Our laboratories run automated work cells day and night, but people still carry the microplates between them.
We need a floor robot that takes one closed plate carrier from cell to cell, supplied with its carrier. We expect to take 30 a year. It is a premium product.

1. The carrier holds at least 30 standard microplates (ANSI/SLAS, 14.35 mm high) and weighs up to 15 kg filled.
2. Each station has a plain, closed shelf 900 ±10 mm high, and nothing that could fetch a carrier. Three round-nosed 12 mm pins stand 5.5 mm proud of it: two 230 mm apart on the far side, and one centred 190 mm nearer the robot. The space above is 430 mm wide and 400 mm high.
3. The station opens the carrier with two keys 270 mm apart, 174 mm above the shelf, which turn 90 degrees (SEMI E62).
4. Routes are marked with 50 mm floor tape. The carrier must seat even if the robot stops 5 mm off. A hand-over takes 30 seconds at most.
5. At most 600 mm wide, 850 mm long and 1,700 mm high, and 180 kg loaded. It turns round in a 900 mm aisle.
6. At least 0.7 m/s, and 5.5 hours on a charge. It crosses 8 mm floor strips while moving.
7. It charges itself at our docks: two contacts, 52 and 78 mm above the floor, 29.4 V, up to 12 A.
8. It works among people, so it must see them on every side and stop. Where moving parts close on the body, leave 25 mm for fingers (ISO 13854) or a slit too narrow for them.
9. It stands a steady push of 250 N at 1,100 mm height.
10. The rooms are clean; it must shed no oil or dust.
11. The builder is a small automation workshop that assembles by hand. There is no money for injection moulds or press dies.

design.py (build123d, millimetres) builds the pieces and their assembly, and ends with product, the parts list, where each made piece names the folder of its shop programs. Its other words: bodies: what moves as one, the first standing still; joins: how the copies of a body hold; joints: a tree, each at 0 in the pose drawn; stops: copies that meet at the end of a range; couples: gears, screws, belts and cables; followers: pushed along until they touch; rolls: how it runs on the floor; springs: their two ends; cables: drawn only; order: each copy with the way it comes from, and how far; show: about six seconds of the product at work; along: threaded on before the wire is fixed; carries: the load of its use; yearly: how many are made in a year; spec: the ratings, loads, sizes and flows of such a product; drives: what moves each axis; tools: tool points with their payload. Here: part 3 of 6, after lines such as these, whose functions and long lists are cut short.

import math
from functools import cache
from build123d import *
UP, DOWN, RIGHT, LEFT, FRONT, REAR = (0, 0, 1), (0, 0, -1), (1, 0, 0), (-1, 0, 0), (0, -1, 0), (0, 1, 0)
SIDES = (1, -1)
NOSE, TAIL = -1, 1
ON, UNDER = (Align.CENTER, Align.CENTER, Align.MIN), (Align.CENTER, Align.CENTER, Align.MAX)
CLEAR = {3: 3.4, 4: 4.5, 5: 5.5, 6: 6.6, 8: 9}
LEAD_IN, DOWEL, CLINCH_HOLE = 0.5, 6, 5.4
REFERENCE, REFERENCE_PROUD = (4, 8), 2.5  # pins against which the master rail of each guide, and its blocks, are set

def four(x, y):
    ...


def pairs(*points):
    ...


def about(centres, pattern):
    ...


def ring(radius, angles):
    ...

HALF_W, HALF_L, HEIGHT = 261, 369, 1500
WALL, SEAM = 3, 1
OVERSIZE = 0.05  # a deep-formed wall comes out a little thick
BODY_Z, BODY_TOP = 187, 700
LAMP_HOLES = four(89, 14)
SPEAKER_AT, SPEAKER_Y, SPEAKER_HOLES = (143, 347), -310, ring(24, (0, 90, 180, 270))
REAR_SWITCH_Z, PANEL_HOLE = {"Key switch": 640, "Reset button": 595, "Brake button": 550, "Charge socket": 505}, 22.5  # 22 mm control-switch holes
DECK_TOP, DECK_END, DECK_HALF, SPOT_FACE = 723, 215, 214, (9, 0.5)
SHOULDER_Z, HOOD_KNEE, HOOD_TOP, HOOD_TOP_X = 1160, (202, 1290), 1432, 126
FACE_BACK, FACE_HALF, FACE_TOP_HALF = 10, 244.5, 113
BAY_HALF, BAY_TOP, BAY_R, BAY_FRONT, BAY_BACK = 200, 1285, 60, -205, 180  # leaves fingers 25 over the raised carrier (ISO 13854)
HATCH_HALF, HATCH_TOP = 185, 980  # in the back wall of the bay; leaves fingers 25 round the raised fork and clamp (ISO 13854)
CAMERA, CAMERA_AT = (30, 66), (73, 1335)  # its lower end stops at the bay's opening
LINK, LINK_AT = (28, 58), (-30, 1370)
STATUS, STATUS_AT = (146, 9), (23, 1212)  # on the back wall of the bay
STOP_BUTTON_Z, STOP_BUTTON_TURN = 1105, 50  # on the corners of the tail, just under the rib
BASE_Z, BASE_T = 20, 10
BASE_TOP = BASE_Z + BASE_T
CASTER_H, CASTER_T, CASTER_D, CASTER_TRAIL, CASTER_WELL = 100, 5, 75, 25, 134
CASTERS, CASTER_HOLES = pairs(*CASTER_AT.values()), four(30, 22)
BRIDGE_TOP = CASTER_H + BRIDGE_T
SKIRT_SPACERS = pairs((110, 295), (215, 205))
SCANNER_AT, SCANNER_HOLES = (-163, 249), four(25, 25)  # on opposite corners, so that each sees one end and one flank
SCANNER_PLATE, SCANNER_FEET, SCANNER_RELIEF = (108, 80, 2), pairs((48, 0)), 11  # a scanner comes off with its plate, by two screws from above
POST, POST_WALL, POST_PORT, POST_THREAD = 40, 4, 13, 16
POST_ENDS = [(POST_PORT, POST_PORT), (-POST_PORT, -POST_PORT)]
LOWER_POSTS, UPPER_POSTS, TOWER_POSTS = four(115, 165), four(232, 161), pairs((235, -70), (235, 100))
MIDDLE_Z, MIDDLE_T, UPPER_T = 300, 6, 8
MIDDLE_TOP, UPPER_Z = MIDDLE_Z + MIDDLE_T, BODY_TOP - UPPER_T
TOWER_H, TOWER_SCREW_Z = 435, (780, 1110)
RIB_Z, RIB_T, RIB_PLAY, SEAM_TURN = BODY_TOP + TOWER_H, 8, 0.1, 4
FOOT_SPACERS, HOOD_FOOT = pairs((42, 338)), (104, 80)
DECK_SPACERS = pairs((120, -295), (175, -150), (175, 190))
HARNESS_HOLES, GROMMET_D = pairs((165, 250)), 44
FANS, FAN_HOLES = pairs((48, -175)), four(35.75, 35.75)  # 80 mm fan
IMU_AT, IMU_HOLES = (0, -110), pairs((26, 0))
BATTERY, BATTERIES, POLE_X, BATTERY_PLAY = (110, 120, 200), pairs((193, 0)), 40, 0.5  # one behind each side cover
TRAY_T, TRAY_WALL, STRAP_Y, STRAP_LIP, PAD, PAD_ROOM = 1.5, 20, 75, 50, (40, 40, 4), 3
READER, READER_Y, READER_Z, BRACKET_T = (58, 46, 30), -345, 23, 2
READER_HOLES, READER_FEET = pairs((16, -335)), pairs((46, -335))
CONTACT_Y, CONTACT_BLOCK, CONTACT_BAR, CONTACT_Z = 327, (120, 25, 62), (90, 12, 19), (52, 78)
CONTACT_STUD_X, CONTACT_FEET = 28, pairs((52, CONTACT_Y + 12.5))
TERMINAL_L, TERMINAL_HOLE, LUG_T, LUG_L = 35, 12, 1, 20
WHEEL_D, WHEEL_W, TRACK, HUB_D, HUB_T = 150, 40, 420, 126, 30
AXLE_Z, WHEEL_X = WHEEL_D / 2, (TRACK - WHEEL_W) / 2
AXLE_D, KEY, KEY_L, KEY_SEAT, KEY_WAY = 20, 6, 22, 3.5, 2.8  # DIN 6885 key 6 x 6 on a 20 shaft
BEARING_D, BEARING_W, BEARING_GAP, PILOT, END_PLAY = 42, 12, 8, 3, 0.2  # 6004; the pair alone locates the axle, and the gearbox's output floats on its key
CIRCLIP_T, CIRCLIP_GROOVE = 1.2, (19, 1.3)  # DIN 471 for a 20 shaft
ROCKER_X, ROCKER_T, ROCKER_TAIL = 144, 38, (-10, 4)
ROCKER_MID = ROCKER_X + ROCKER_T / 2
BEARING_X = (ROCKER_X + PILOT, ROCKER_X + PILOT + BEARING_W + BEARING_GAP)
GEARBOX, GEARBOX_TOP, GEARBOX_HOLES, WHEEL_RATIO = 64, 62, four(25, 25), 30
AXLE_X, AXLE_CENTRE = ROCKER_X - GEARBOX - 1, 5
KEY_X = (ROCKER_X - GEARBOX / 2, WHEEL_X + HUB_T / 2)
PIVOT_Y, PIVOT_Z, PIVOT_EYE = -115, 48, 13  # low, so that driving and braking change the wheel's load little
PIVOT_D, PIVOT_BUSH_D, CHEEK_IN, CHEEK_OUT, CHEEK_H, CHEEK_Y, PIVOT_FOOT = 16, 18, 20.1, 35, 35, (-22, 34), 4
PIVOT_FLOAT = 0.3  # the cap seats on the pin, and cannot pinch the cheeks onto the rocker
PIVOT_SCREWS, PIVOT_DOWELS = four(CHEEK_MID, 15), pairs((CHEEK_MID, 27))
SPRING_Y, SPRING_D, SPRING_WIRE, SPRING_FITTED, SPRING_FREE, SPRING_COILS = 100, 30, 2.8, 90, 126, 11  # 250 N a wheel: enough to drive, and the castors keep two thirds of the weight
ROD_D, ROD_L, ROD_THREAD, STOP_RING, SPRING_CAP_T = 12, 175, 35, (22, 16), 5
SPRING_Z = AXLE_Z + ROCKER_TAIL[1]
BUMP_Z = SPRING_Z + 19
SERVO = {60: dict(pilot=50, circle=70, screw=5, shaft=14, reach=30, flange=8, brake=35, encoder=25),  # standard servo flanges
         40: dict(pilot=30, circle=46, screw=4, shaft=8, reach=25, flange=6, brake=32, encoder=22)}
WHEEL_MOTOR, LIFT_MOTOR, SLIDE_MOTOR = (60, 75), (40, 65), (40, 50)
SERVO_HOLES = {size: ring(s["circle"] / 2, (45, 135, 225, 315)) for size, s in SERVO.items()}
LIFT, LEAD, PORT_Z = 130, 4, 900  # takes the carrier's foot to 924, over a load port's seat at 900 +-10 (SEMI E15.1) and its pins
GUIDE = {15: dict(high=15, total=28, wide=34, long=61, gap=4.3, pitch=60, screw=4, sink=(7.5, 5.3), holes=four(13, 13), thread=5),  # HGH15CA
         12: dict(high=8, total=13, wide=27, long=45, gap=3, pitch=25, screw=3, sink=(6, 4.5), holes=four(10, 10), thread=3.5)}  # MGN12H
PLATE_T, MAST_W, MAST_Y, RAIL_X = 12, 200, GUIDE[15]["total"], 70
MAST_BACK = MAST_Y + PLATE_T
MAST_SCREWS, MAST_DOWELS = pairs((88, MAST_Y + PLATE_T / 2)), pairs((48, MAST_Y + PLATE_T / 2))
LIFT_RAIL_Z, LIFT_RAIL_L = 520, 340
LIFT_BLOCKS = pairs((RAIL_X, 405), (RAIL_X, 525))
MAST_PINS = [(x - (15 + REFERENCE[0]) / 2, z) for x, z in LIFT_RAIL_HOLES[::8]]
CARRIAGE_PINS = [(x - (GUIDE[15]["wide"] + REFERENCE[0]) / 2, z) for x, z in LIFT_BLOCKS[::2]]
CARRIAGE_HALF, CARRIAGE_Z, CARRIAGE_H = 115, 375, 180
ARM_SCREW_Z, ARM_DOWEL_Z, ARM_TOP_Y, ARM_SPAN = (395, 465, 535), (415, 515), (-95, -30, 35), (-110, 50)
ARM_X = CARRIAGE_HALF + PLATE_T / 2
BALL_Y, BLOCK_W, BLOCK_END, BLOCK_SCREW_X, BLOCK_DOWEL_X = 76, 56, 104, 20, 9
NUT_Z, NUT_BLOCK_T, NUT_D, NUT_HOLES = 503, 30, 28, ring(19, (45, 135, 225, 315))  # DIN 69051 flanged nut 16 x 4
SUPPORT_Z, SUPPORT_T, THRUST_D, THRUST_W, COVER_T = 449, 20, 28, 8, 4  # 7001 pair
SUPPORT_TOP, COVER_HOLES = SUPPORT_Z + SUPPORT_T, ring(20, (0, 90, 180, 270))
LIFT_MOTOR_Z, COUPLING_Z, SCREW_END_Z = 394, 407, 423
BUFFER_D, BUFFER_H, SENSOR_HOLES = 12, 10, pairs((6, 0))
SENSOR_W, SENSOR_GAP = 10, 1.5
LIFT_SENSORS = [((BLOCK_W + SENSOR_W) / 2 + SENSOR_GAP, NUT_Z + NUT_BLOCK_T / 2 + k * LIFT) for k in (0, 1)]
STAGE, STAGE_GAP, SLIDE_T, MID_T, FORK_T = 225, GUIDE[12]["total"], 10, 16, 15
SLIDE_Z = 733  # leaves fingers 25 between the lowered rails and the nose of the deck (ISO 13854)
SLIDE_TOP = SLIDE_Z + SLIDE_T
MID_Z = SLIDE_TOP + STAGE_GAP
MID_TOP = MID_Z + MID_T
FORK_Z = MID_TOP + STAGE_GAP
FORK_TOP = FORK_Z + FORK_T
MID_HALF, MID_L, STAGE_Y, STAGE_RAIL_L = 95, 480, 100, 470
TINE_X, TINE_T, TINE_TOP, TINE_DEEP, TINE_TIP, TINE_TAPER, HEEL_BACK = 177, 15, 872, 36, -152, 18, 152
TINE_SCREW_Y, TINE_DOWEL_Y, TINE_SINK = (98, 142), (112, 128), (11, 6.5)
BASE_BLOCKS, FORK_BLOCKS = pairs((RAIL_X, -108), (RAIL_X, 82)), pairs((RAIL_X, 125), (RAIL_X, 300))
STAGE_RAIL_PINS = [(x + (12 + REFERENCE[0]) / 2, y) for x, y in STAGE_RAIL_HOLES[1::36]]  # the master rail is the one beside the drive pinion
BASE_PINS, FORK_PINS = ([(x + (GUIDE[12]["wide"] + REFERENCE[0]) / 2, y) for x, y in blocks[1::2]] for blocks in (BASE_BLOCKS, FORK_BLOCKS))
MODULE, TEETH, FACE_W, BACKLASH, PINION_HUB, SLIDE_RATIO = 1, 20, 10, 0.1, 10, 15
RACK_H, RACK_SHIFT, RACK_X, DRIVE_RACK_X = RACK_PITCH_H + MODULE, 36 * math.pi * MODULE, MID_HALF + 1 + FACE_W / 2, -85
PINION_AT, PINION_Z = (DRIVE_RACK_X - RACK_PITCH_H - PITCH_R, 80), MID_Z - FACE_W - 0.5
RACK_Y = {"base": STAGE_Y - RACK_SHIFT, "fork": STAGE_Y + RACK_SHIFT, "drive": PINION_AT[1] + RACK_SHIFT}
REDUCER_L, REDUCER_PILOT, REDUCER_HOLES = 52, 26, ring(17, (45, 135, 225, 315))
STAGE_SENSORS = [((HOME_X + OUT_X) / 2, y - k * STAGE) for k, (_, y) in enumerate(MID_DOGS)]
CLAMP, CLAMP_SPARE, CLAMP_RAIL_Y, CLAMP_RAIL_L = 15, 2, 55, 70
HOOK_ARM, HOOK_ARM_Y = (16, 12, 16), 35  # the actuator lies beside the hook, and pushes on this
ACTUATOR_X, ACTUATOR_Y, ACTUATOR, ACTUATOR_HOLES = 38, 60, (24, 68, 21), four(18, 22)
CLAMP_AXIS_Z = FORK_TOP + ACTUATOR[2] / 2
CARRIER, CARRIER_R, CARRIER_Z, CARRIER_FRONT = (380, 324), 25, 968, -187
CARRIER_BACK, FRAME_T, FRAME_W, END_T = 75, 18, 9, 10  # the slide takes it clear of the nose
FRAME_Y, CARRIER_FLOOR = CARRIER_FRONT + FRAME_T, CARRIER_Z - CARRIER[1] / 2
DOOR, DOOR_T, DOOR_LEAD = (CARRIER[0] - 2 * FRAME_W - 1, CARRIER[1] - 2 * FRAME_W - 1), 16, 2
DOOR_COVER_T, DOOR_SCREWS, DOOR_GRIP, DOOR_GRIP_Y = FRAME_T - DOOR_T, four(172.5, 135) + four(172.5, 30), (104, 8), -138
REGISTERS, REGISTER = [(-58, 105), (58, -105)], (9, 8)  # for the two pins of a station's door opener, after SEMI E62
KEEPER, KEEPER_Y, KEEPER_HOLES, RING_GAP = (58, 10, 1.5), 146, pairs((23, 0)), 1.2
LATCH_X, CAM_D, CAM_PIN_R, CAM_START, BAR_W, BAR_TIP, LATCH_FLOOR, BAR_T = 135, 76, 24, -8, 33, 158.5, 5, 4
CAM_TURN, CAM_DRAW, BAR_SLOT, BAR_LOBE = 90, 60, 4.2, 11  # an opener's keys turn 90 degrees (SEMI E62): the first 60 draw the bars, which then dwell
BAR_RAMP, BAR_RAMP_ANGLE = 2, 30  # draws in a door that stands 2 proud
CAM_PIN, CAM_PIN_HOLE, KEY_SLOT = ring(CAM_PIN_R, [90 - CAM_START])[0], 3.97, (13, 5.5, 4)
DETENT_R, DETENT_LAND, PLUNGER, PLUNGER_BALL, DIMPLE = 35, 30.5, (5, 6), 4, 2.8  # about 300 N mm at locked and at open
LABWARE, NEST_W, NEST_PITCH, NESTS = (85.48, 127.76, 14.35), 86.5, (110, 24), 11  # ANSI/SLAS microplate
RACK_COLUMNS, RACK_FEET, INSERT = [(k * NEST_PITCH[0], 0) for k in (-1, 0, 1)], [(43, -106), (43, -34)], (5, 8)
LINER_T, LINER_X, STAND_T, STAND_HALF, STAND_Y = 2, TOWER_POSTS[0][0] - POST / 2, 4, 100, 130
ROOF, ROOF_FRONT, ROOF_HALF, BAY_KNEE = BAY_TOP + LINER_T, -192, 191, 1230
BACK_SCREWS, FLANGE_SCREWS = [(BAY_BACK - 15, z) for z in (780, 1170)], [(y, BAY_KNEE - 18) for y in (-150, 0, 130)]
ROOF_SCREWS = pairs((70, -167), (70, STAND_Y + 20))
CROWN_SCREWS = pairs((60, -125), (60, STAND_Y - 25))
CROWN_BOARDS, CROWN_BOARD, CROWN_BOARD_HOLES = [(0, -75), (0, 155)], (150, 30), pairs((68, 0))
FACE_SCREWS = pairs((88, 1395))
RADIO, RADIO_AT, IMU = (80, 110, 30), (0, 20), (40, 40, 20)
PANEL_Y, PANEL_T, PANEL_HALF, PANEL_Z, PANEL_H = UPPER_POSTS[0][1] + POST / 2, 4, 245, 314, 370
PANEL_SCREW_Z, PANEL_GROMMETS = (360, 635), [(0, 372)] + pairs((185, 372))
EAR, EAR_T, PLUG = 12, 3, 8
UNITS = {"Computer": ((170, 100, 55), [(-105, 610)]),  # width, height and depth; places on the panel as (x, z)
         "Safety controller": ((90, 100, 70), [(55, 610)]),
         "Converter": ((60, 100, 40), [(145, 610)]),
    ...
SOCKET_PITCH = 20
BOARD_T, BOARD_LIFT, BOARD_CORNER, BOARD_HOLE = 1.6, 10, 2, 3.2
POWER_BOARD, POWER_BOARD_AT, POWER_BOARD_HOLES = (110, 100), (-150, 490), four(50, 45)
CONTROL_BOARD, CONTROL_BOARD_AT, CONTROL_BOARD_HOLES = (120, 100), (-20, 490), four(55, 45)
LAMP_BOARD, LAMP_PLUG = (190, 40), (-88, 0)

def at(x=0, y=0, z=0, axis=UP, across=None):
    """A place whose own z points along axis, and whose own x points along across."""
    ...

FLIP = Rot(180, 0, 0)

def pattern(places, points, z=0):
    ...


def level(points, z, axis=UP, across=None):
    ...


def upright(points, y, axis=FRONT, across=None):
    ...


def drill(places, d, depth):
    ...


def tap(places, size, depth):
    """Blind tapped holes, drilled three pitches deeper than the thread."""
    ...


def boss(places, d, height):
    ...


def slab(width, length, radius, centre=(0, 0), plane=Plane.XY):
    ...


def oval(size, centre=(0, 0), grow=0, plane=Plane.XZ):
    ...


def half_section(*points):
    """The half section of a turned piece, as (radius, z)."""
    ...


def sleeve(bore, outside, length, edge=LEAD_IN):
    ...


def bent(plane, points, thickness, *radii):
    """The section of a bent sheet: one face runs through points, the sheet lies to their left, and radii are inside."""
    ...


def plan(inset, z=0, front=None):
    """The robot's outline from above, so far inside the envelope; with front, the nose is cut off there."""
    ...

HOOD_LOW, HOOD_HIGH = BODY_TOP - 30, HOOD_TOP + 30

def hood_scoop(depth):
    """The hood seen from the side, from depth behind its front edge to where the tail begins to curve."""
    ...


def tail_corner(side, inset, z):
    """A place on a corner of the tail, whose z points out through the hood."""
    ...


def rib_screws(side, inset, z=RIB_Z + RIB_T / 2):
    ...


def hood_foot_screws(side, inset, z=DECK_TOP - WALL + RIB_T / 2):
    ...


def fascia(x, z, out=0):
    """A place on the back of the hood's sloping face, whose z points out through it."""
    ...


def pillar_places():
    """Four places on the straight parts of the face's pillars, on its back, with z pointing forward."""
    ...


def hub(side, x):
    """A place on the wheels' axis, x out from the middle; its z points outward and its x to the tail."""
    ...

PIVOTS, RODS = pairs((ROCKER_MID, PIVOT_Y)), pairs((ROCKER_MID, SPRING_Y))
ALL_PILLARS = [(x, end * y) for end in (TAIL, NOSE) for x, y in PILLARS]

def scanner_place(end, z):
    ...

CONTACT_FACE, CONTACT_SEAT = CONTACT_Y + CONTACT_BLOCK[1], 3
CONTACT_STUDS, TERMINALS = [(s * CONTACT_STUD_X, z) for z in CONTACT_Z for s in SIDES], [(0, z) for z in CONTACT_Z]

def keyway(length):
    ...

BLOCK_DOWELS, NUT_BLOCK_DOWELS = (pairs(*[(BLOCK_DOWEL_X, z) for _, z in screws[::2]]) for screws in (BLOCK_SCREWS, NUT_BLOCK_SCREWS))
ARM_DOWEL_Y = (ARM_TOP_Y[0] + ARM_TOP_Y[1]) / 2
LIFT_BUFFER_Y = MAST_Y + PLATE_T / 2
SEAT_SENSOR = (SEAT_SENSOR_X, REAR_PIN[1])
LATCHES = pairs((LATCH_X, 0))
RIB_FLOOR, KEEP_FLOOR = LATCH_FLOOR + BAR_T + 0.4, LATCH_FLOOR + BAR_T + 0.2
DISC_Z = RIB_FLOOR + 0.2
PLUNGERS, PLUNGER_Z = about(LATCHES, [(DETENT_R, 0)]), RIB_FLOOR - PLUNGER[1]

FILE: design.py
def make_door():
    with BuildPart() as part:
        extrude(slab(*DOOR, CARRIER_R - FRAME_W - 0.5), DOOR_T)
        chamfer(edges().group_by(Axis.Z)[0], DOOR_LEAD)
        for x, y in LATCHES:
            with BuildSketch(Plane((x, y, LATCH_FLOOR))):
                Circle(CAM_D / 2 + 2)
                with Locations((DETENT_LAND, 0)):  # a land for the plunger
                    Rectangle(CAM_D, CAM_D, align=(Align.MIN, Align.CENTER), mode=Mode.SUBTRACT)
                fillet([v for v in vertices() if abs(v.X - DETENT_LAND) < 0.1], 3.5)
                Rectangle(BAR_W + 0.6, CARRIER[1])
            extrude(amount=DOOR_T, mode=Mode.SUBTRACT)
        with BuildSketch(Plane.XY.offset(RIB_FLOOR)):  # pockets between the slanting ribs
            with Locations(*LATCHES):
                Circle(CAM_D / 2 + 2)
            for (i, j) in four(1, 1):
                for y in range(52, 130, 18):
                    with Locations((i * (LATCH_X - 40), j * (y + 2))):
                        SlotOverall(42, 11, rotation=-i * j * 30)
                    with Locations((i * (LATCH_X + 30), j * (y - 2))):
                        SlotOverall(21, 11, rotation=i * j * 30)
                for y, length in ((9, 20), (29, 26)):
                    with Locations((i * (LATCH_X - 50 - (26 - length) / 2), j * y)):
                        SlotOverall(length, 11, rotation=-i * j * y)
            with Locations(*four(LATCH_X, KEEPER_Y + 6)):
                RectangleRounded(KEEPER[0] + 6, KEEPER[1] + 14, 3.5)
            with Locations((0, DOOR_GRIP_Y)):
                SlotOverall(*DOOR_GRIP)
        extrude(amount=DOOR_T, mode=Mode.SUBTRACT)
        drill(level(LATCHES, LATCH_FLOOR), 8.2, LATCH_FLOOR)
        drill(level(about(four(LATCH_X, KEEPER_Y), KEEPER_HOLES), RIB_FLOOR), 2.3, RIB_FLOOR)
        drill(level(PLUNGERS, RIB_FLOOR), PLUNGER[0] + 0.1, PLUNGER[1])
        drill(level(DOOR_SCREWS, DOOR_T), 2.3, 9)
        drill(level(REGISTERS, DOOR_T), *REGISTER)
    return part.part


def make_door_cover():
    """A clear sheet over the latches. A station's T-keys pass its slots, and once turned they hold the door behind it."""
    with BuildPart() as part:
        with BuildSketch():
            add(slab(*DOOR, CARRIER_R - FRAME_W - 0.5))
            with Locations(*LATCHES):
                SlotOverall(*KEY_SLOT[:2], mode=Mode.SUBTRACT)
        extrude(amount=DOOR_COVER_T)
        drill(level(DOOR_SCREWS, DOOR_COVER_T), CLEAR[3], DOOR_COVER_T)
        drill(level(REGISTERS, DOOR_COVER_T), REGISTER[0] + 1, DOOR_COVER_T)
    return part.part


@cache
def make_bar_keeper():
    with BuildPart() as part:
        extrude(slab(KEEPER[0], KEEPER[1], 3), KEEPER[2])
        drill(level(KEEPER_HOLES, KEEPER[2]), CLEAR[3], KEEPER[2])
    return part.part


CAM_PINS = [CAM_PIN, (-CAM_PIN[0], -CAM_PIN[1])]


@cache
def make_latch_cam():
    seat, face, top = LATCH_FLOOR + RING_GAP, DOOR_T - 1, DOOR_T - 0.3
    with BuildPart() as part:
        revolve(half_section((0, 0), (3.5, 0), (4, 0.5), (4, seat), (7, seat), (7, DISC_Z), (CAM_D / 2, DISC_Z), (CAM_D / 2, face), (11, face), (11, top), (0, top)))
        extrude(oval(KEY_SLOT, plane=Plane.XY.offset(top)), -KEY_SLOT[2], mode=Mode.SUBTRACT)  # the station's latch key
        tap([at(axis=DOWN)], 3, 8)
        drill(level(CAM_PINS, face), CAM_PIN_HOLE, face - DISC_Z)
        drill(level(ring(DETENT_R, (0, CAM_TURN)), DISC_Z, DOWN), DIMPLE, 2)
    return part.part


BAR_RAMP_RUN = BAR_RAMP / math.tan(math.radians(BAR_RAMP_ANGLE))
BAR_THROW = CAM_PIN[1] - ring(CAM_PIN_R, [90 - CAM_START - CAM_DRAW])[0][1]


def pin_track(width):
    """The way of the cam's pin in a bar: straight across, then round the cam's axis as it lies when the bar is drawn back."""
    knee, middle, end = about([(0, BAR_THROW)], ring(CAM_PIN_R, [90 - CAM_START - turn for turn in (CAM_DRAW, (CAM_DRAW + CAM_TURN) / 2, CAM_TURN)]))
    with BuildSketch() as track:
        with Locations(((CAM_PIN[0] + knee[0]) / 2, CAM_PIN[1])):
            SlotCenterToCenter(knee[0] - CAM_PIN[0], width)
        SlotArc(Edge.make_three_point_arc(knee, middle, end), width)
    return track.sketch


@cache
def latch_bar_blank():
    low = CAM_PIN[1] - BAR_LOBE / 2
    with BuildPart() as part:
        with BuildSketch():
            with Locations((0, low)):
                Rectangle(BAR_W, BAR_TIP - low, align=(Align.CENTER, Align.MIN))
            fillet(vertices().group_by(Axis.Y)[-1], 3)
            add(pin_track(BAR_LOBE))
            add(pin_track(BAR_SLOT), mode=Mode.SUBTRACT)
            with Locations((0, 100)), GridLocations(1, 26, 1, 4):
                RectangleRounded(11, 13, 2, mode=Mode.SUBTRACT)
        extrude(amount=BAR_T)
    return part.part

@cache
def make_latch_bar():
    with BuildPart() as part:
        add(latch_bar_blank())
        with BuildSketch(Plane.YZ):
            Polygon((BAR_TIP, BAR_T - BAR_RAMP), (BAR_TIP, BAR_T), (BAR_TIP - BAR_RAMP_RUN, BAR_T), align=None)
        extrude(amount=BAR_W, both=True, mode=Mode.SUBTRACT)
    return part.part


# ---- Bay and hood frame
LINER_SCREWS = [(y, z) for _, y in TOWER_POSTS[::2] for z in TOWER_SCREW_Z]
FACE_BLOCK_SCREWS = [tuple((place * Pos(0, 0, -11)).position)[1:] for place in pillar_places()[::2]]


@cache
def make_liner():
    """A side wall of the bay; its x runs to the tail and its y up."""
    with BuildPart() as part:
        with BuildSketch():
            add(Plane.YZ.to_local_coords(hood_scoop(FACE_BACK + 0.5)))
            with Locations((0, HOOD_LOW)):
                Rectangle(HALF_L, HOOD_HIGH - HOOD_LOW, align=Align.MIN)
            with Locations((BAY_FRONT, DECK_TOP + SEAM)):
                Rectangle(BAY_BACK - BAY_FRONT, BAY_KNEE - 4 - DECK_TOP - SEAM, align=Align.MIN, mode=Mode.INTERSECT)
        extrude(amount=LINER_T)
        drill(level(LINER_SCREWS + BACK_SCREWS + FLANGE_SCREWS + FACE_BLOCK_SCREWS, LINER_T), CLEAR[5], LINER_T)
    return part.part


def make_bay_roof():
    with BuildPart() as part:
        side = [(ROOF_HALF, BAY_TOP), (LINER_X, BAY_KNEE), (LINER_X, BAY_KNEE - 30)]
        section = bent(Plane.XZ.offset(-ROOF_FRONT), [(-x, z) for x, z in side[::-1]] + side, LINER_T, 3)
        extrude(section, BAY_BACK - ROOF_FRONT, dir=REAR)
        drill([at(HALF_W, y, z, RIGHT) for y, z in FLANGE_SCREWS], CLINCH_HOLE, 2 * HALF_W)
        drill(level(ROOF_SCREWS, ROOF), CLEAR[4], LINER_T)
        drill(level(about([RADIO_AT], ears(RADIO)), ROOF), CLINCH_HOLE, LINER_T)
    return part.part


def make_bay_back():
    x = LINER_X - LINER_T
    with BuildPart() as part:
        section = bent(Plane.XY.offset(DECK_TOP + SEAM), [(x, BAY_BACK - 28), (x, BAY_BACK), (-x, BAY_BACK), (-x, BAY_BACK - 28)], LINER_T, 3)
        extrude(section, BAY_TOP - SEAM - DECK_TOP - SEAM, dir=UP)
        with BuildSketch(Plane.XZ):
            shoulder = [(HALF_W, BAY_KNEE - 4), (HALF_W, BAY_TOP), (ROOF_HALF - 5, BAY_TOP), (x - 7, BAY_KNEE + 10), (x - 7, BAY_KNEE - 4)]
            for s in SIDES:
                Polygon(*[(s * u, z) for u, z in shoulder[::s]], align=None)
        extrude(amount=-HALF_L, mode=Mode.SUBTRACT)
        drill(upright([STATUS_AT], BAY_BACK - LINER_T), CLEAR[5], LINER_T)
        extrude(slab(2 * HATCH_HALF, 2 * (HATCH_TOP - DECK_TOP), 20, (0, DECK_TOP), Plane.XZ), HALF_L, dir=REAR, mode=Mode.SUBTRACT)
        drill([at(HALF_W, y, z, RIGHT) for y, z in BACK_SCREWS], CLINCH_HOLE, 2 * HALF_W)
    return part.part


def on_slope(centre, offsets, out):
    return [fascia(*centre, out) * Pos(u, v) for u, v in offsets]


def ears(size):
    return [(0, s * (size[1] + EAR) / 2) for s in SIDES]


def side_ears(size):
    return pairs(((size[0] + EAR) / 2, 0))


def make_fascia_plate():
    low, high = (tuple(fascia(0, z).position)[1:] for z in (ROOF, HOOD_TOP))
    with BuildPart() as part:
        extrude(bent(Plane.YZ, [(CROWN_SCREWS[0][1] + 12, HOOD_TOP), high, low, (ROOF_SCREWS[0][1] + 12, ROOF)], STAND_T, STAND_T), STAND_HALF, both=True)
        for size, centre in ((CAMERA, CAMERA_AT), (LINK, LINK_AT)):
            extrude(slab(size[0] + 1, size[1] + 1, 4, plane=Plane(fascia(*centre))), -STAND_T, mode=Mode.SUBTRACT)
            drill(on_slope(centre, side_ears(size), 0), 3, STAND_T)
        drill([fascia(*p) for p in FACE_SCREWS] + level(CROWN_SCREWS[:2], HOOD_TOP) + level(ROOF_SCREWS[:2], ROOF + STAND_T), 4, STAND_T)
    return part.part


def make_crown_stand():
    with BuildPart() as part:
        section = bent(Plane.YZ, [(STAND_Y + 32, ROOF + STAND_T), (STAND_Y, ROOF + STAND_T), (STAND_Y, HOOD_TOP), (STAND_Y - 38, HOOD_TOP)], STAND_T, STAND_T)
        extrude(section, STAND_HALF - 15, both=True)
        drill(upright([(0, (ROOF + HOOD_TOP) / 2)], STAND_Y + STAND_T, REAR), 70, 2 * STAND_T)
        drill(level(CROWN_SCREWS[2:], HOOD_TOP) + level(ROOF_SCREWS[2:], ROOF + STAND_T), 4, STAND_T)
    return part.part


def make_hood_rib():
    """A horseshoe on the four tower posts. It shapes the hood's tail, joins its halves, and takes the blow on a stop button."""
    inset = 2 * WALL + RIB_PLAY
    with BuildPart() as part:
        extrude(plan(inset) - plan(HALF_W - LINER_X - 0.5), RIB_T, dir=UP)
        split(bisect_by=Plane((0, TOWER_POSTS[0][1] - POST / 2, 0), z_dir=REAR))
        drill(level(about(TOWER_POSTS, POST_ENDS), RIB_T), CLEAR[6], RIB_T)
        tap([place for s in SIDES for place in rib_screws(s, inset, RIB_T / 2)], 4, 11)
    return part.part


def make_hood_foot():
    """It joins the hood's halves at the bottom of their seam."""
    inset = 2 * WALL + RIB_PLAY
    with BuildPart() as part:
        extrude(slab(*HOOD_FOOT, 6, (0, FOOT_SPACERS[0][1] - 10 + HOOD_FOOT[1] / 2)) & plan(inset), RIB_T, dir=UP)
        drill(level(FOOT_SPACERS, RIB_T), CLEAR[4], RIB_T)
        tap([place for s in SIDES for place in hood_foot_screws(s, inset, RIB_T / 2)], 4, 11)
    return part.part


# ---- Electrics
PANEL_FACE = PANEL_Y + PANEL_T
PANEL_SCREWS = pairs(*[(UPPER_POSTS[0][0], z) for z in PANEL_SCREW_Z])
UNIT_SCREWS = [p for size, centres in UNITS.values() for p in about(centres, ears(size))]
BOARD_SPACERS = about([POWER_BOARD_AT], POWER_BOARD_HOLES) + about([CONTROL_BOARD_AT], CONTROL_BOARD_HOLES)


def make_panel():
    on_face = lambda points: level(about([(0, -PANEL_Z)], points), PANEL_T)
    with BuildPart() as part:
        extrude(slab(2 * PANEL_HALF, PANEL_H, 6, (0, PANEL_H / 2)), PANEL_T)
        drill(on_face(PANEL_GROMMETS), GROMMET_D, PANEL_T)
        drill(on_face(PANEL_SCREWS), CLEAR[4], PANEL_T)
        drill(on_face(UNIT_SCREWS), 4, PANEL_T)
        drill(on_face(BOARD_SPACERS), 3, PANEL_T)
    return part.part


def bare_board(size, holes):
    with BuildPart() as part:
        extrude(slab(*size, BOARD_CORNER), BOARD_T)
        drill(level(holes, BOARD_T), BOARD_HOLE, BOARD_T)
    return part.part


def make_power_board():
    return bare_board(POWER_BOARD, POWER_BOARD_HOLES)


def make_control_board():
    return bare_board(CONTROL_BOARD, CONTROL_BOARD_HOLES)


def make_lamp_board():
    return bare_board(LAMP_BOARD, LAMP_HOLES)


@cache
def make_crown_board():
    return bare_board(CROWN_BOARD, CROWN_BOARD_HOLES)


# ---- Bought parts, to their catalogue sizes
HEADS = {"ISO4762": {3: (5.5, 3, 2.5), 4: (7, 4, 3), 5: (8.5, 5, 4), 6: (10, 6, 5), 8: (13, 8, 6)},  # head across, high, key
         "ISO7380": {3: (5.7, 1.65, 2), 4: (7.6, 2.2, 2.5), 5: (9.5, 2.75, 3)},
         "ISO10642": {4: (8.96, 2.48, 2.5), 5: (11.2, 3.1, 3), 6: (13.44, 3.72, 4), 8: (17.92, 4.96, 5)}, "ISO4026": {4: (4, 0, 2), 6: (6, 0, 3)}, "TAPPING": {2.9: (5.5, 2.4, 2)}}
GEARBOX_COLLAR, REDUCER_COLLAR, COUPLING_COLLARS = (4, 12, -11), (3, 8, 9), [(3, 8.5, 5), (3, 8.5, 25)]  # screw, its distance from the axis, its height


@cache
def screw(spec):
    kind, size = spec.split()
    d, length = map(float, size.lstrip("M").split("x"))
    (head, high, key), r, tip = HEADS[kind][d], d / 2, 0.12 * d
    shank = [(0, -length), (0.3, -length), (r, 0.8 * d - length)] if kind == "TAPPING" else [(0, -length), (r - tip, -length), (r, tip - length)]
    with BuildPart() as part:
        with BuildSketch(Plane.XZ):
            with BuildLine():
                if kind == "ISO4762":
                    Polyline(*shank, (r, 0), (head / 2, 0), (head / 2, 0.9 * high), (head / 2 - 0.1 * high, high), (0, high), close=True)
                elif kind in ("ISO7380", "TAPPING"):
                    Polyline((0.2 * head, high), (0, high), *shank, (r, 0), (head / 2, 0), (head / 2, 0.15 * high))
                    RadiusArc((head / 2, 0.15 * high), (0.2 * head, high), -0.6 * head)
                else:
                    Polyline(*shank, *([(r, -high)] if high else []), (head / 2, 0), (0, 0), close=True)
            make_face()
        revolve()
        with BuildSketch(Plane.XY.offset(0 if kind in ("ISO10642", "ISO4026") else high)):
            RegularPolygon(key / 2, 6, major_radius=False)
        extrude(amount=-(0.55 * high or 2), mode=Mode.SUBTRACT)
    return part.part


@cache
def tube(bore, outside, length):
    with BuildPart() as part:
        Cylinder(outside / 2, length, align=ON)
        drill([at(z=length)], bore, length)
    return part.part


@cache
def dowel(d, length):
    r, edge = d / 2, d / 10
    with BuildPart() as part:
        revolve(half_section((0, 0), (r - edge, 0), (r, edge), (r, length - edge), (r - edge, length), (0, length)))
    return part.part


@cache
def hex_nut(d, flats, high):
    with BuildPart() as part:
        with BuildSketch():
            RegularPolygon(flats / 2, 6, major_radius=False)
            Circle(d / 2, mode=Mode.SUBTRACT)
        extrude(amount=high)
    return part.part


@cache
def make_latch_ring():
    with BuildPart() as part:
        Torus(4.75, 0.75)
    return part.part


DETENT_Z = DISC_Z - math.sqrt(PLUNGER_BALL**2 - DIMPLE**2) / 2  # the ball's centre, seated


@cache
def make_plunger_body():
    with BuildPart() as part:
        Cylinder(PLUNGER[0] / 2, PLUNGER[1], align=ON)
        drill([at(z=PLUNGER[1])], PLUNGER_BALL + 0.06, PLUNGER_BALL + 1)
    return part.part


@cache
def make_plunger_ball():
    """The ball, with the spring's guide under it."""
    with BuildPart() as part:
        Sphere(PLUNGER_BALL / 2)
        Cylinder(PLUNGER_BALL / 2 - 0.01, PLUNGER_BALL / 2 + 0.8, align=UNDER)
    return part.part


@cache
def make_insert():
    with BuildPart() as part:
        Cylinder(INSERT[0] / 2, INSERT[1], align=UNDER)
        drill([at()], 4, INSERT[1])
    return part.part


@cache
def make_clinch_nut():
    with BuildPart() as part:
        revolve(half_section((2, -0.9), (2.7, -0.9), (2.7, 0), (3.95, 0), (3.95, 2), (2, 2)))
    return part.part


@cache
def hex_spacer(size, length, stud):
    with BuildPart() as part:
        with BuildSketch():
            RegularPolygon(size, 6, major_radius=False)
        extrude(amount=length)
        Cylinder(size / 2, stud, align=UNDER)
        drill([at(z=length)], size, 2 * size + 1)
    return part.part


@cache
def make_lug():
    with BuildPart() as part:
        extrude(oval((LUG_L - 2, 10), (LUG_L / 2 - 6, 0), plane=Plane.XY), LUG_T)
        boss([at(LUG_L - 11, 0, 3.5, RIGHT)], 6, 11)
        drill([at(z=LUG_T)], 5.3, LUG_T)
    return part.part


@cache
def make_key():
    with BuildPart() as part:
        extrude(oval((KEY_L, KEY), plane=Plane((AXLE_D / 2 - KEY_SEAT, 0, 0), UP, RIGHT)), KEY)
    return part.part


@cache
def make_circlip():
    r = CIRCLIP_GROOVE[0] / 2
    with BuildPart() as part:
        with BuildSketch():
            with Locations((0.5, 0)):
                Circle(r + 2.1)
            with Locations(*[(-r - 1.8, s * 2.8) for s in SIDES]):
                Circle(2.1)
                Circle(1, mode=Mode.SUBTRACT)
            Circle(r, mode=Mode.SUBTRACT)
            Rectangle(2 * r, 1.2, align=(Align.MAX, Align.CENTER), mode=Mode.SUBTRACT)
        extrude(amount=CIRCLIP_T)
    return part.part


@cache
def make_pivot_bush():
    with BuildPart() as part:
        revolve(half_section((PIVOT_D / 2 + 0.01, -12), (PIVOT_BUSH_D / 2 + 0.02, -12), (PIVOT_BUSH_D / 2 + 0.02, 0), (12, 0), (12, 1), (PIVOT_D / 2 + 0.01, 1)))
    return part.part


@cache
def buffer(d):
    with BuildPart() as part:
        Cylinder(d / 2, BUFFER_H, align=ON)
        fillet(edges().sort_by(Axis.Z)[-1], 1)
        Cylinder(2, 8, align=UNDER)
    return part.part


@cache
def grommet(thickness):
    r = GROMMET_D / 2
    with BuildPart() as part:
        revolve(half_section((r - 3, -2), (r + 1, -2), (r + 1, 0), (r, 0), (r, thickness), (r + 3, thickness), (r + 3, thickness + 2), (r - 3, thickness + 2)))
    return part.part


@cache
def make_caster_plate():
    with BuildPart() as part:
        extrude(slab(80, 60, 8), -CASTER_T)
        Cylinder(24, 12, align=UNDER)
        Cylinder(6, 18, align=UNDER)
        with Locations((0, 0, -18)):
            Cylinder(9, 2, align=UNDER)
        drill(level(CASTER_HOLES, 0), CLEAR[8], CASTER_T)
    return part.part


@cache
def make_caster_fork():
    axle = CASTER_D / 2 - CASTER_H
    with BuildPart() as part:
        with Locations((0, 0, -12.05)):
            Cylinder(26, 5.9, align=UNDER)
        for s in SIDES:
            with BuildSketch(Plane.YZ.offset(s * 15)):
                Polygon((-20, -14), (CASTER_TRAIL - 9, axle - 9), (CASTER_TRAIL + 10, axle - 9), (CASTER_TRAIL + 12, axle + 12), (20, -14), align=None)
            extrude(amount=1.5, both=True)
        boss([at(-19, CASTER_TRAIL, axle, RIGHT)], 8, 38)
        drill([at()], 12.1, 18)
    return part.part


@cache
def make_caster_wheel():
    with BuildPart() as part:
        Cylinder(CASTER_D / 2, 25)
        fillet(edges().filter_by(GeomType.CIRCLE), 6)
        Cylinder(10, 26.8)
        Hole(4.03)
    return part.part


OUTPUT_BEARINGS, OUTPUT_SHOULDER = (12, GEARBOX - 12), (36, 8)  # the gearbox's own bearings hold its hollow output, and the axle slides in that


@cache
def make_gearbox_case():
    half = GEARBOX / 2
    with BuildPart() as part:
        extrude(slab(GEARBOX, half + GEARBOX_TOP, 2, (0, (GEARBOX_TOP - half) / 2)), -GEARBOX)
        Cylinder(BEARING_D / 2 - 0.01, PILOT, align=ON)
        drill([at(z=PILOT)], 32.1, GEARBOX + PILOT)
        with Locations(*[(0, 0, z - GEARBOX) for z in OUTPUT_BEARINGS]):
            Cylinder(OUTPUT_SHOULDER[0] / 2 + 0.05, OUTPUT_SHOULDER[1] + 0.1, mode=Mode.SUBTRACT)
        drill([at(0, GEARBOX_TOP, -half, REAR)], 22.1, GEARBOX_TOP)
        drill([at(0, GEARBOX_TOP, -half, REAR)], SERVO[60]["pilot"], 3.5)
        drill([at(0, GEARBOX_TOP, -half, REAR)], 38, 19)
        drill([at(half, GEARBOX_TOP + GEARBOX_COLLAR[2], GEARBOX_COLLAR[1] - half, RIGHT)], 9, half)
        drill(level(GEARBOX_HOLES, 0), 5, 10)
        drill([at(x, GEARBOX_TOP, z - half, REAR) for x, z in SERVO_HOLES[60]], 5, 12)
    return part.part


@cache
def make_gearbox_output():
    with BuildPart() as part:
        revolve(sleeve(AXLE_D + 0.02, 32, GEARBOX))
        with Locations(*[(0, 0, z - OUTPUT_SHOULDER[1] / 2) for z in OUTPUT_BEARINGS]):
            add(tube(30, *OUTPUT_SHOULDER))
        keyway(GEARBOX)
    return part.part


def collar_screw(size, offset, z):
    """The seat of the screw that draws a slit collar shut."""
    return at(offset, size, z, REAR)


def slit_collar(size, offset, z, high):
    with Locations((0, 0, z)):
        Box(2 * offset, 1, high, align=(Align.MIN, Align.CENTER, Align.CENTER), mode=Mode.SUBTRACT)
    drill([collar_screw(size, offset, z) * FLIP], 2 * size, 2 * offset)
    drill([collar_screw(size, offset, z)], CLEAR[size], size)
    drill([collar_screw(size, offset, z)], size, 2 * offset)


@cache
def make_gearbox_input():
    with BuildPart() as part:
        with Locations((0, 0, -5)):
            Cylinder(11, GEARBOX_TOP - 21.1, align=UNDER)
            Cylinder(17, 12, align=UNDER)
        drill([at()], SERVO[60]["shaft"], SERVO[60]["reach"] + 1)
        slit_collar(*GEARBOX_COLLAR, 12)
    return part.part


@cache
def servo_stator(size, length):
    """Flange at z = 0, shaft toward -z; the power socket points to +y."""
    s = SERVO[size]
    with BuildPart() as part:
        extrude(slab(size, size, size / 12), s["flange"])
        Cylinder(size / 2 - 1, length, align=ON)
        Cylinder(s["pilot"] / 2 - 0.01, 2.5, align=UNDER)
        with Locations((0, size / 2, length - 12)):
            Box(14, 14, 14)
        drill([at(z=length - 6)], size / 2 + 1, length - 6 - s["flange"])
        drill([at(z=length)], s["shaft"] + 0.05, length + 3)
        drill(level(SERVO_HOLES[size], s["flange"]), CLEAR[s["screw"]], s["flange"])
    return part.part


@cache
def servo_rotor(size, length):
    s = SERVO[size]
    with BuildPart() as part:
        boss([at(z=-s["reach"])], s["shaft"], s["reach"] + length + s["brake"] + 8)
        boss([at(z=s["flange"] + 0.05)], size / 2, length - 6.1 - s["flange"])
        boss([at(z=length + 0.5)], size * 0.65, 3)
        boss([at(z=length + s["brake"] + 6)], size * 0.55, 2)
    return part.part


@cache
def servo_brake(size):
    s = SERVO[size]
    with BuildPart() as part:
        Cylinder(size / 2 - 2, s["brake"], align=ON)
        drill([at(axis=DOWN)], size * 0.65 + 2, 4)
        drill([at(axis=DOWN)], s["shaft"] + 1, s["brake"])
    return part.part


@cache
def servo_encoder(size):
    s = SERVO[size]
    with BuildPart() as part:
        Cylinder(size / 2 - 3, s["encoder"], align=ON)
        fillet(edges().sort_by(Axis.Z)[-1], 3)
        with Locations((0, size / 2 - 2, s["encoder"] / 2)):
            Box(12, 12, 12)
        drill([at(axis=DOWN)], size * 0.55 + 3, 10)
    return part.part


def make_reducer_case():
    with BuildPart() as part:
        Cylinder(21, REDUCER_L, align=UNDER)
        extrude(slab(42, 42, 3, plane=Plane.XY.offset(-REDUCER_L)), 16)
        Cylinder(REDUCER_PILOT / 2 - 0.01, 2, align=ON)
        drill([at(z=2)], 14.1, REDUCER_L + 2)
        drill([at(z=-REDUCER_L, axis=DOWN)], SERVO[40]["pilot"], 15)
        drill([at(REDUCER_COLLAR[1], 21, REDUCER_COLLAR[2] - REDUCER_L, REAR)], 7, 21)
        drill(level(REDUCER_HOLES, 0), 4, 8)
        drill(level(SERVO_HOLES[40], -REDUCER_L, DOWN), 4, 10)
    return part.part


def make_reducer_output():
    with BuildPart() as part:
        boss([at(z=-20)], 14, 22)
        boss([at()], SERVO[40]["shaft"] - 0.02, PINION_Z + FACE_W - SLIDE_Z)
        with Locations((-4, 0, 4)):
            Box(1, 8, 30, align=ON, mode=Mode.SUBTRACT)
    return part.part


def make_reducer_input():
    with BuildPart() as part:
        boss([at(z=4)], 14, REDUCER_L - 24.1)
        boss([at(z=4)], 25, 10)
        drill([at(axis=DOWN)], SERVO[40]["shaft"], SERVO[40]["reach"] + 1)
        slit_collar(*REDUCER_COLLAR, 10)
    return part.part


def make_ball_screw():
    """Its z is the height above the floor less SCREW_END_Z; the ball track is not drawn."""
    journal, shoulder = SUPPORT_TOP - 2 * THRUST_W - 12 - SCREW_END_Z, SUPPORT_TOP - SCREW_END_Z
    end = NUT_Z + LIFT + 44 - SCREW_END_Z
    with BuildPart() as part:
        revolve(half_section((0, 0), (5, 0), (5, journal), (6, journal), (6, shoulder), (7.8, shoulder), (7.8, end), (0, end)))
    return part.part


def make_ball_nut():
    with BuildPart() as part:
        with BuildSketch():
            Circle(24)
            Rectangle(48, 40, mode=Mode.INTERSECT)
        extrude(amount=-10)
        Cylinder(NUT_D / 2, 30, align=ON)
        drill([at(z=30)], 15.7, 40)
        drill(level(NUT_HOLES, 0), CLEAR[5], 10)
    return part.part


def make_coupling():
    with BuildPart() as part:
        Cylinder(12.5, 30, align=ON)
        drill([at(axis=DOWN)], SERVO[40]["shaft"], 13)
        drill([at(z=30)], 10, 15)
        for collar in COUPLING_COLLARS:
            slit_collar(*collar, 10)
    return part.part


def rail_section(size, play=0):
    g = GUIDE[size]
    half, groove = size / 2 + play, g["high"] - 2.5
    side = [(half, 0), (half, groove - 1.5), (half - 1, groove), (half, groove + 1.5), (half, g["high"] + 10 * play)]
    with BuildSketch(Plane.YZ) as section:
        Polygon(*side, *[(-y, z) for y, z in side[::-1]], align=None)
    return section.sketch


@cache
def rail(size, length):
    g = GUIDE[size]
    count = int(length / 2 // g["pitch"])
    holes = level([(k * g["pitch"], 0) for k in range(-count, count + 1)], g["high"])
    with BuildPart() as part:
        extrude(rail_section(size), length / 2, both=True)
        drill(holes, CLEAR[g["screw"]], g["high"])
        drill(holes, *g["sink"])
    return part.part


@cache
def rail_block(size):
    g = GUIDE[size]
    with BuildPart() as part:
        with Locations((0, 0, g["total"])):
            Box(g["long"], g["wide"], g["total"] - g["gap"], align=UNDER)
        extrude(rail_section(size, 0.02), g["long"], both=True, mode=Mode.SUBTRACT)
        drill(level(g["holes"], g["total"]), g["screw"], g["thread"])
    return part.part


def make_shoulder_screw():
    with BuildPart() as part:
        revolve(half_section((0, -9), (3, -9), (3, 0), (3.99, 0), (3.99, 12), (6.5, 12), (6.5, 17.5), (0, 17.5)))
        with BuildSketch(Plane.XY.offset(17.5)):
            RegularPolygon(2, 6, major_radius=False)
        extrude(amount=-3, mode=Mode.SUBTRACT)
    return part.part


def make_actuator_case():
    width, length, high = ACTUATOR
    axis = CLAMP_AXIS_Z - FORK_TOP
    with BuildPart() as part:
        extrude(slab(width, length, 3), high)
        extrude(slab(2 * ACTUATOR_HOLES[0][0] + 8, length - 12, 3), EAR_T)
        drill([at(0, -length / 2, axis, FRONT)], 8.06, 8)
        drill([at(0, 6 - CLAMP_SPARE - length / 2, axis, FRONT)], 12.1, CLAMP + CLAMP_SPARE + 6)
        drill(level(ACTUATOR_HOLES, EAR_T), CLEAR[3], EAR_T)
    return part.part


def make_actuator_rod():
    length = ACTUATOR_Y + 6 - HOOK_ARM_Y - HOOK_ARM[1] / 2
    with BuildPart() as part:
        revolve(half_section((0, -6), (2, -6), (2, 0), (4, 0), (4, length), (6, length), (6, length + 6), (0, length + 6)))
    return part.part


@cache
def sensor(head):
    with BuildPart() as part:
        extrude(slab(26, SENSOR_W, 1.5), 4)
        Box(5, SENSOR_W, head, align=ON)
        drill(level(SENSOR_HOLES, 4), CLEAR[3], 4)
    return part.part


def unit(size, sockets=(1, 1)):
    """A cased unit that stands on z = 0, with a screw ear at each end and keyed plugs in the sockets on its face."""
    width, high, depth = size
    with BuildPart() as part:
        extrude(slab(width, high, 3), depth)
        extrude(slab(min(width, 24), high + 2 * EAR, 3), EAR_T)
        drill(level(ears(size), EAR_T), CLEAR[4], EAR_T)
        with Locations(*level(socket_grid(*sockets), depth)):
            Box(13, 11, PLUG, align=ON)
    return part.part


def socket_grid(columns, rows):
    return [(SOCKET_PITCH * (i - (columns - 1) / 2), SOCKET_PITCH * ((rows - 1) / 2 - j)) for j in range(rows) for i in range(columns)]


@cache
def hood_sensor(size):
    """A sensor whose glass lies flush in the hood's face; its ears are screwed to the plate behind."""
    with BuildPart() as part:
        extrude(slab(*size, 3.5, plane=Plane.XY.offset(STAND_T + WALL)), -27)
        extrude(slab(size[0] + 2 * EAR, 16, 3), -EAR_T)
        drill(level(side_ears(size), 0), CLEAR[3], EAR_T)
        drill(level([(0, k * size[1] / 3.4) for k in (-1, 0, 1)], STAND_T + WALL), size[0] / 2.4, 1)
    return part.part


def make_status_bar():
    with BuildPart() as part:
        extrude(slab(*STATUS, 3.5), WALL)
    return part.part


@cache
def make_battery():
    with BuildPart() as part:
        extrude(slab(BATTERY[0], BATTERY[1], 6), BATTERY[2])
        fillet(edges().filter_by(Plane.XY), 3)
        with Locations(*level(pairs((POLE_X, 0)), BATTERY[2])):
            Box(22, 30, 12, align=ON)
        with Locations((0, 0, BATTERY[2])):
            Box(24, 14, 12, align=ON)  # CAN in and on
    return part.part


@cache
def make_battery_pad():
    with BuildPart() as part:
        Box(*PAD, align=UNDER)
    return part.part


@cache
def make_scanner():
    with BuildPart() as part:
        extrude(slab(80, 80, 8), 47)
        with Locations((0, 0, 47)):
            Cone(33, 30, 36, align=ON)
        boss([at(z=83)], 66, 10)
        boss([at(0, -40, 24, FRONT)], 14, 12)
        drill(level(SCANNER_HOLES, 0, DOWN), 5, 10)
    return part.part


def make_line_reader():
    with BuildPart() as part:
        extrude(slab(READER[0], READER[2], 8, (0, READER[2] / 2), Plane.XZ), READER[1] / 2, both=True)
        drill([at(0, -READER[1] / 2, 10, FRONT)], 12, 1)
        drill([at(axis=DOWN)], 26, 2)
        drill(level([(x, y - READER_Y) for x, y in READER_HOLES], READER[2]), 4, 8)
    return part.part


@cache
def make_fan():
    with BuildPart() as part:
        extrude(slab(80, 80, 4), 30)
        drill([at(z=22)], 76, 22)
        with Locations((0, 0, 30)), GridLocations(9, 1, 7, 1):
            Box(6, 56, 8, align=UNDER, mode=Mode.SUBTRACT)
        boss([at(z=3)], 32, 19)
        drill(level(FAN_HOLES, 30), CLEAR[4], 30)
    return part.part


def make_speaker():
    with BuildPart() as part:
        Cylinder(28, 2, align=ON)
        with Locations((0, 0, 2)):
            Cone(19, 11, 9, align=ON)
        boss([at(z=11)], 24, 9)
        drill(level(SPEAKER_HOLES, 2), CLEAR[3], 2)
    return part.part


@cache
def control_switch(head, high):
    """A 22 mm control switch with its contact block; the panel's face is z = 0."""
    with BuildPart() as part:
        Cylinder(11, 34, align=UNDER)
        Cylinder(14.5, 2, align=ON)
        boss([at(z=2)], 18, high - 2)
        if head > 18:
            boss([at(z=high - 11)], head, 11)
            fillet(edges().sort_by(Axis.Z)[-1], 7)
    return part.part


def make_charge_socket():
    with BuildPart() as part:
        add(control_switch(18, 3))
        drill(level(ring(5, (90, 210, 330)), 3), 3.5, 12)
    return part.part


@cache
def make_microplate():
    with BuildPart() as part:
        extrude(slab(LABWARE[0], LABWARE[1], 3), LABWARE[2])
    return part.part


# ---- Where everything stands. Lists that cover both drive modules hold the right one first.
def moved(places, x=0, y=0, z=0):
    return [place * Pos(x, y, z) for place in places]


def outward(x, points):
    """Places on both sides, x out from the middle (inward if x is negative); points are (y, z)."""
    return [at(s * abs(x), y, z, (s * math.copysign(1, x), 0, 0)) for s in SIDES for y, z in points]


def hubs(*xs):
    return [hub(s, x) for s in SIDES for x in xs]


def on_panel(points, out=0):
    return upright(points, PANEL_FACE + out, REAR, LEFT)


WHEEL_MOTORS = level(pairs((ROCKER_X - GEARBOX / 2, 0)), AXLE_Z + GEARBOX_TOP)
LIFT_MOTORS = [at(0, BALL_Y, LIFT_MOTOR_Z, DOWN, LEFT)]
SLIDE_MOTORS = [at(*PINION_AT, SLIDE_Z - REDUCER_L, DOWN, LEFT)]
DOOR_PLACE = at(0, FRAME_Y, CARRIER_Z, FRONT)
CAMS = pattern([DOOR_PLACE], LATCHES)
STOP_BUTTONS, REAR_SWITCHES = [tail_corner(s, WALL - OVERSIZE, STOP_BUTTON_Z) for s in SIDES], {name: [at(0, HALF_L - WALL, z, REAR)] for name, z in REAR_SWITCH_Z.items()}
IDLER = at(MID_HALF, STAGE_Y, MID_Z + MID_T / 2, RIGHT)
STRAPS = [at(x, y, MIDDLE_TOP + TRAY_T, across=way) for x, y in BATTERIES for way in (RIGHT, LEFT)]
LOADED = [(0, 6), (1, 5), (1, 6), (2, 6)]  # stack and nest of each microplate
LUGS = upright(TERMINALS, CONTACT_FACE - CONTACT_SEAT - TERMINAL_L)
HERE = [Location()]

PLACES = {
    "Base plate": [at(z=BASE_Z)], "Bridge": [at(z=CASTER_H)], "Front bridge": [at(z=CASTER_H)], "Pillar": level(ALL_PILLARS, BASE_TOP), "Pillar washer": level(ALL_PILLARS, BRIDGE_TOP),
    "Lower post": level(LOWER_POSTS, BRIDGE_TOP), "Middle deck": [at(z=MIDDLE_Z)], "Upper deck": [at(z=UPPER_Z)],
    "Upper post": [at(x, y, MIDDLE_TOP, UP, RIGHT if x > 0 else LEFT) for x, y in UPPER_POSTS], "Tower post": level(TOWER_POSTS, BODY_TOP),
    "Caster plate": level(CASTERS, CASTER_H), "Caster fork": level(CASTERS, CASTER_H), "Caster wheel": level(about(CASTERS, [(0, CASTER_TRAIL)]), CASTER_D / 2, RIGHT),
    "Battery tray": level(BATTERIES, MIDDLE_TOP), "Battery": level(BATTERIES, MIDDLE_TOP + TRAY_T), "Battery strap": STRAPS,
    "Battery pad": moved(STRAPS, y=(STRAP_LIP - BATTERY[1]) / 2, z=BATTERY[2] + PAD_ROOM),
    "Reader bracket": [at(0, READER_FEET[0][1], BASE_TOP)], "Line reader": [at(0, READER_Y, READER_Z)],

    "Contact block": [at(0, CONTACT_Y, BASE_TOP, REAR, LEFT)], "Contact bar": upright([(0, z) for z in CONTACT_Z], CONTACT_FACE - CONTACT_SEAT),
    "Contact washer": upright(CONTACT_STUDS, CONTACT_Y), "Contact block washer": level(CONTACT_FEET, BASE_TOP + CONTACT_BLOCK[2]),
    "Terminal": upright(TERMINALS, CONTACT_FACE - CONTACT_SEAT), "Lug": LUGS, "Terminal washer": moved(LUGS, z=LUG_T),
    "Scanner plate": [scanner_place(end, BRIDGE_TOP) for end in (TAIL, NOSE)], "Scanner": [scanner_place(end, BRIDGE_TOP + SCANNER_PLATE[2]) for end in (TAIL, NOSE)],
    "Skirt spacer": level([(x, end * y) for end in (TAIL, NOSE) for x, y in SKIRT_SPACERS], BRIDGE_TOP), "Deck spacer": level(DECK_SPACERS + FOOT_SPACERS, BODY_TOP),
    "Fan": level(FANS, MIDDLE_TOP), "Inertial sensor": [at(*IMU_AT, MIDDLE_TOP, UP, REAR)], "Deck grommet": level(HARNESS_HOLES, UPPER_Z),

    "Pivot block": level(PIVOTS, BASE_TOP), "Pivot dowel": level(about(PIVOTS, PIVOT_DOWELS), BASE_Z + 2),
    "Pivot pin": [at(s * (ROCKER_MID - CHEEK_OUT), PIVOT_Y, PIVOT_Z, (s, 0, 0), UP) for s in SIDES],
    "Pivot bush": [at(x + s * ROCKER_T / 2, y, PIVOT_Z, (s, 0, 0)) for x, y in PIVOTS for s in SIDES],
    "Rocker": [hub(1, ROCKER_X)], "Left rocker": [hub(-1, ROCKER_X)], "Axle": hubs(AXLE_X), "Key": hubs(*KEY_X), "Wheel hub": hubs(WHEEL_X), "Tyre": hubs(WHEEL_X),
    "Wheel bearing inner": hubs(*BEARING_X), "Wheel bearing outer": hubs(*BEARING_X),
    "Inner spacer": hubs(BEARING_X[0] + BEARING_W), "Outer spacer": hubs(BEARING_X[0] + BEARING_W), "Circlip": hubs(BEARING_X[0] - CIRCLIP_GROOVE[1]),
    "End cap": [place for s in SIDES for place in (hub(s, WHEEL_X + HUB_T), at(s * (ROCKER_MID + CHEEK_OUT + PIVOT_FLOAT), PIVOT_Y, PIVOT_Z, (s, 0, 0)))],
    "Gearbox case": [at(s * ROCKER_X, 0, AXLE_Z, (s, 0, 0), (0, s, 0)) for s in SIDES], "Gearbox output": hubs(ROCKER_X - GEARBOX), "Gearbox input": [WHEEL_MOTORS[0], WHEEL_MOTORS[1] * Rot(0, 0, 180)],
    "Wheel stator": WHEEL_MOTORS, "Wheel rotor": WHEEL_MOTORS, "Wheel brake": moved(WHEEL_MOTORS, z=WHEEL_MOTOR[1]),
    "Wheel encoder": moved(WHEEL_MOTORS, z=WHEEL_MOTOR[1] + SERVO[60]["brake"]),
    "Spring rod": level(RODS, BASE_TOP), "Spring": level(RODS, SPRING_Z), "Spring cap": level(RODS, SPRING_Z + SPRING_FITTED),
    "Stop ring": [at(x, y, z) for x, y in RODS for z in (BASE_TOP, BUMP_Z)],
    "Preload nut": [at(x, y, SPRING_Z + SPRING_FITTED + SPRING_CAP_T + z) for x, y in RODS for z in (0, 6)],

    "Mast": [at(0, MAST_BACK, MIDDLE_TOP, FRONT)], "Mast dowel": level(MAST_DOWELS, MIDDLE_TOP - 6) + level(MAST_DOWELS, UPPER_Z - 10),
    "Lift rail": upright(pairs((RAIL_X, LIFT_RAIL_Z)), MAST_Y, FRONT, UP), "Lift block": upright(LIFT_BLOCKS, MAST_Y, FRONT, UP),
    "Carriage": [at(0, 0, CARRIAGE_Z, FRONT)], "Lift arm": [at(s * ARM_X - PLATE_T / 2, 0, CARRIAGE_Z, RIGHT) for s in SIDES],
    "Arm dowel": level(pairs((ARM_X, ARM_DOWEL_Y)), SLIDE_Z - 10), "Carriage dowel": outward(CARRIAGE_HALF - 8, [(-PLATE_T / 2, z) for z in ARM_DOWEL_Z]),
    "Block dowel": upright(BLOCK_DOWELS, MAST_BACK + 8) + upright(NUT_BLOCK_DOWELS, 8),
    "Reference pin": moved(upright(MAST_PINS, MAST_Y) + upright(CARRIAGE_PINS, 0, REAR) + level(BASE_PINS, SLIDE_TOP) + level(STAGE_RAIL_PINS, MID_Z, DOWN)
                           + level(STAGE_RAIL_PINS, MID_TOP) + level(FORK_PINS, FORK_Z, DOWN), z=REFERENCE_PROUD - REFERENCE[1]),
    "Nut block": [at(0, BALL_Y, NUT_Z)], "Ball nut": [at(0, BALL_Y, NUT_Z)], "Ball screw": [at(0, BALL_Y, SCREW_END_Z)],
    "Bearing block": [at(0, BALL_Y, SUPPORT_Z)], "Bearing cover": [at(0, BALL_Y, SUPPORT_TOP)], "Motor plate": [at(0, BALL_Y, LIFT_MOTOR_Z)],
    "Thrust bearing inner": [at(0, BALL_Y, SUPPORT_TOP - k * THRUST_W) for k in (1, 2)], "Thrust bearing outer": [at(0, BALL_Y, SUPPORT_TOP - k * THRUST_W) for k in (1, 2)],
    "Lock nut": [at(0, BALL_Y, SUPPORT_TOP - 2 * THRUST_W - 12)], "Coupling": [at(0, BALL_Y, COUPLING_Z)],
    "Lift stator": LIFT_MOTORS, "Lift rotor": LIFT_MOTORS, "Lift brake": moved(LIFT_MOTORS, z=LIFT_MOTOR[1]), "Lift encoder": moved(LIFT_MOTORS, z=LIFT_MOTOR[1] + SERVO[40]["brake"]),
    "Buffer": [at(0, LIFT_BUFFER_Y, NUT_Z, DOWN), at(0, LIFT_BUFFER_Y, NUT_Z + NUT_BLOCK_T)],
    "Sensor": upright(LIFT_SENSORS, MAST_Y, FRONT, UP) + level(STAGE_SENSORS, SLIDE_TOP, UP, REAR), "Seat sensor": level([SEAT_SENSOR], FORK_TOP, UP, REAR),

    "Slide base": [at(z=SLIDE_Z)], "Middle stage": [at(z=MID_Z)], "Fork": [at(z=FORK_Z)],
    "Right tine": [at(TINE_X, 0, FORK_Z, RIGHT)], "Left tine": [at(-TINE_X, 0, FORK_Z, RIGHT)], "Tine dowel": outward(TINE_X - 8, [(y, FORK_Z + FORK_T / 2) for y in TINE_DOWEL_Y]),
    "Stage rail": [at(s * RAIL_X, STAGE_Y, z, way, REAR) for z, way in ((MID_Z, DOWN), (MID_TOP, UP)) for s in SIDES],
    "Stage block": level(BASE_BLOCKS, MID_Z, DOWN, REAR) + level(FORK_BLOCKS, MID_TOP, UP, REAR),
    "Rack": [at(RACK_X, RACK_Y["base"], SLIDE_TOP, UP, REAR), at(DRIVE_RACK_X, RACK_Y["drive"], MID_Z - FACE_W / 2, LEFT), at(RACK_X, RACK_Y["fork"], FORK_Z, DOWN, REAR)],
    "Drive pinion": [at(*PINION_AT, PINION_Z)], "Idler pinion": [at(MID_HALF + 1, STAGE_Y, MID_Z + MID_T / 2, RIGHT, UP)],
    "Idler bush": moved([IDLER], z=0.1), "Idler stud": [IDLER], "Rack cover": [IDLER],
    "Reducer case": [at(*PINION_AT, SLIDE_Z)], "Reducer output": [at(*PINION_AT, SLIDE_Z)], "Reducer input": [at(*PINION_AT, SLIDE_Z - REDUCER_L)],
    "Slide stator": SLIDE_MOTORS, "Slide rotor": SLIDE_MOTORS, "Slide brake": moved(SLIDE_MOTORS, z=SLIDE_MOTOR[1]), "Slide encoder": moved(SLIDE_MOTORS, z=SLIDE_MOTOR[1] + SERVO[40]["brake"]),
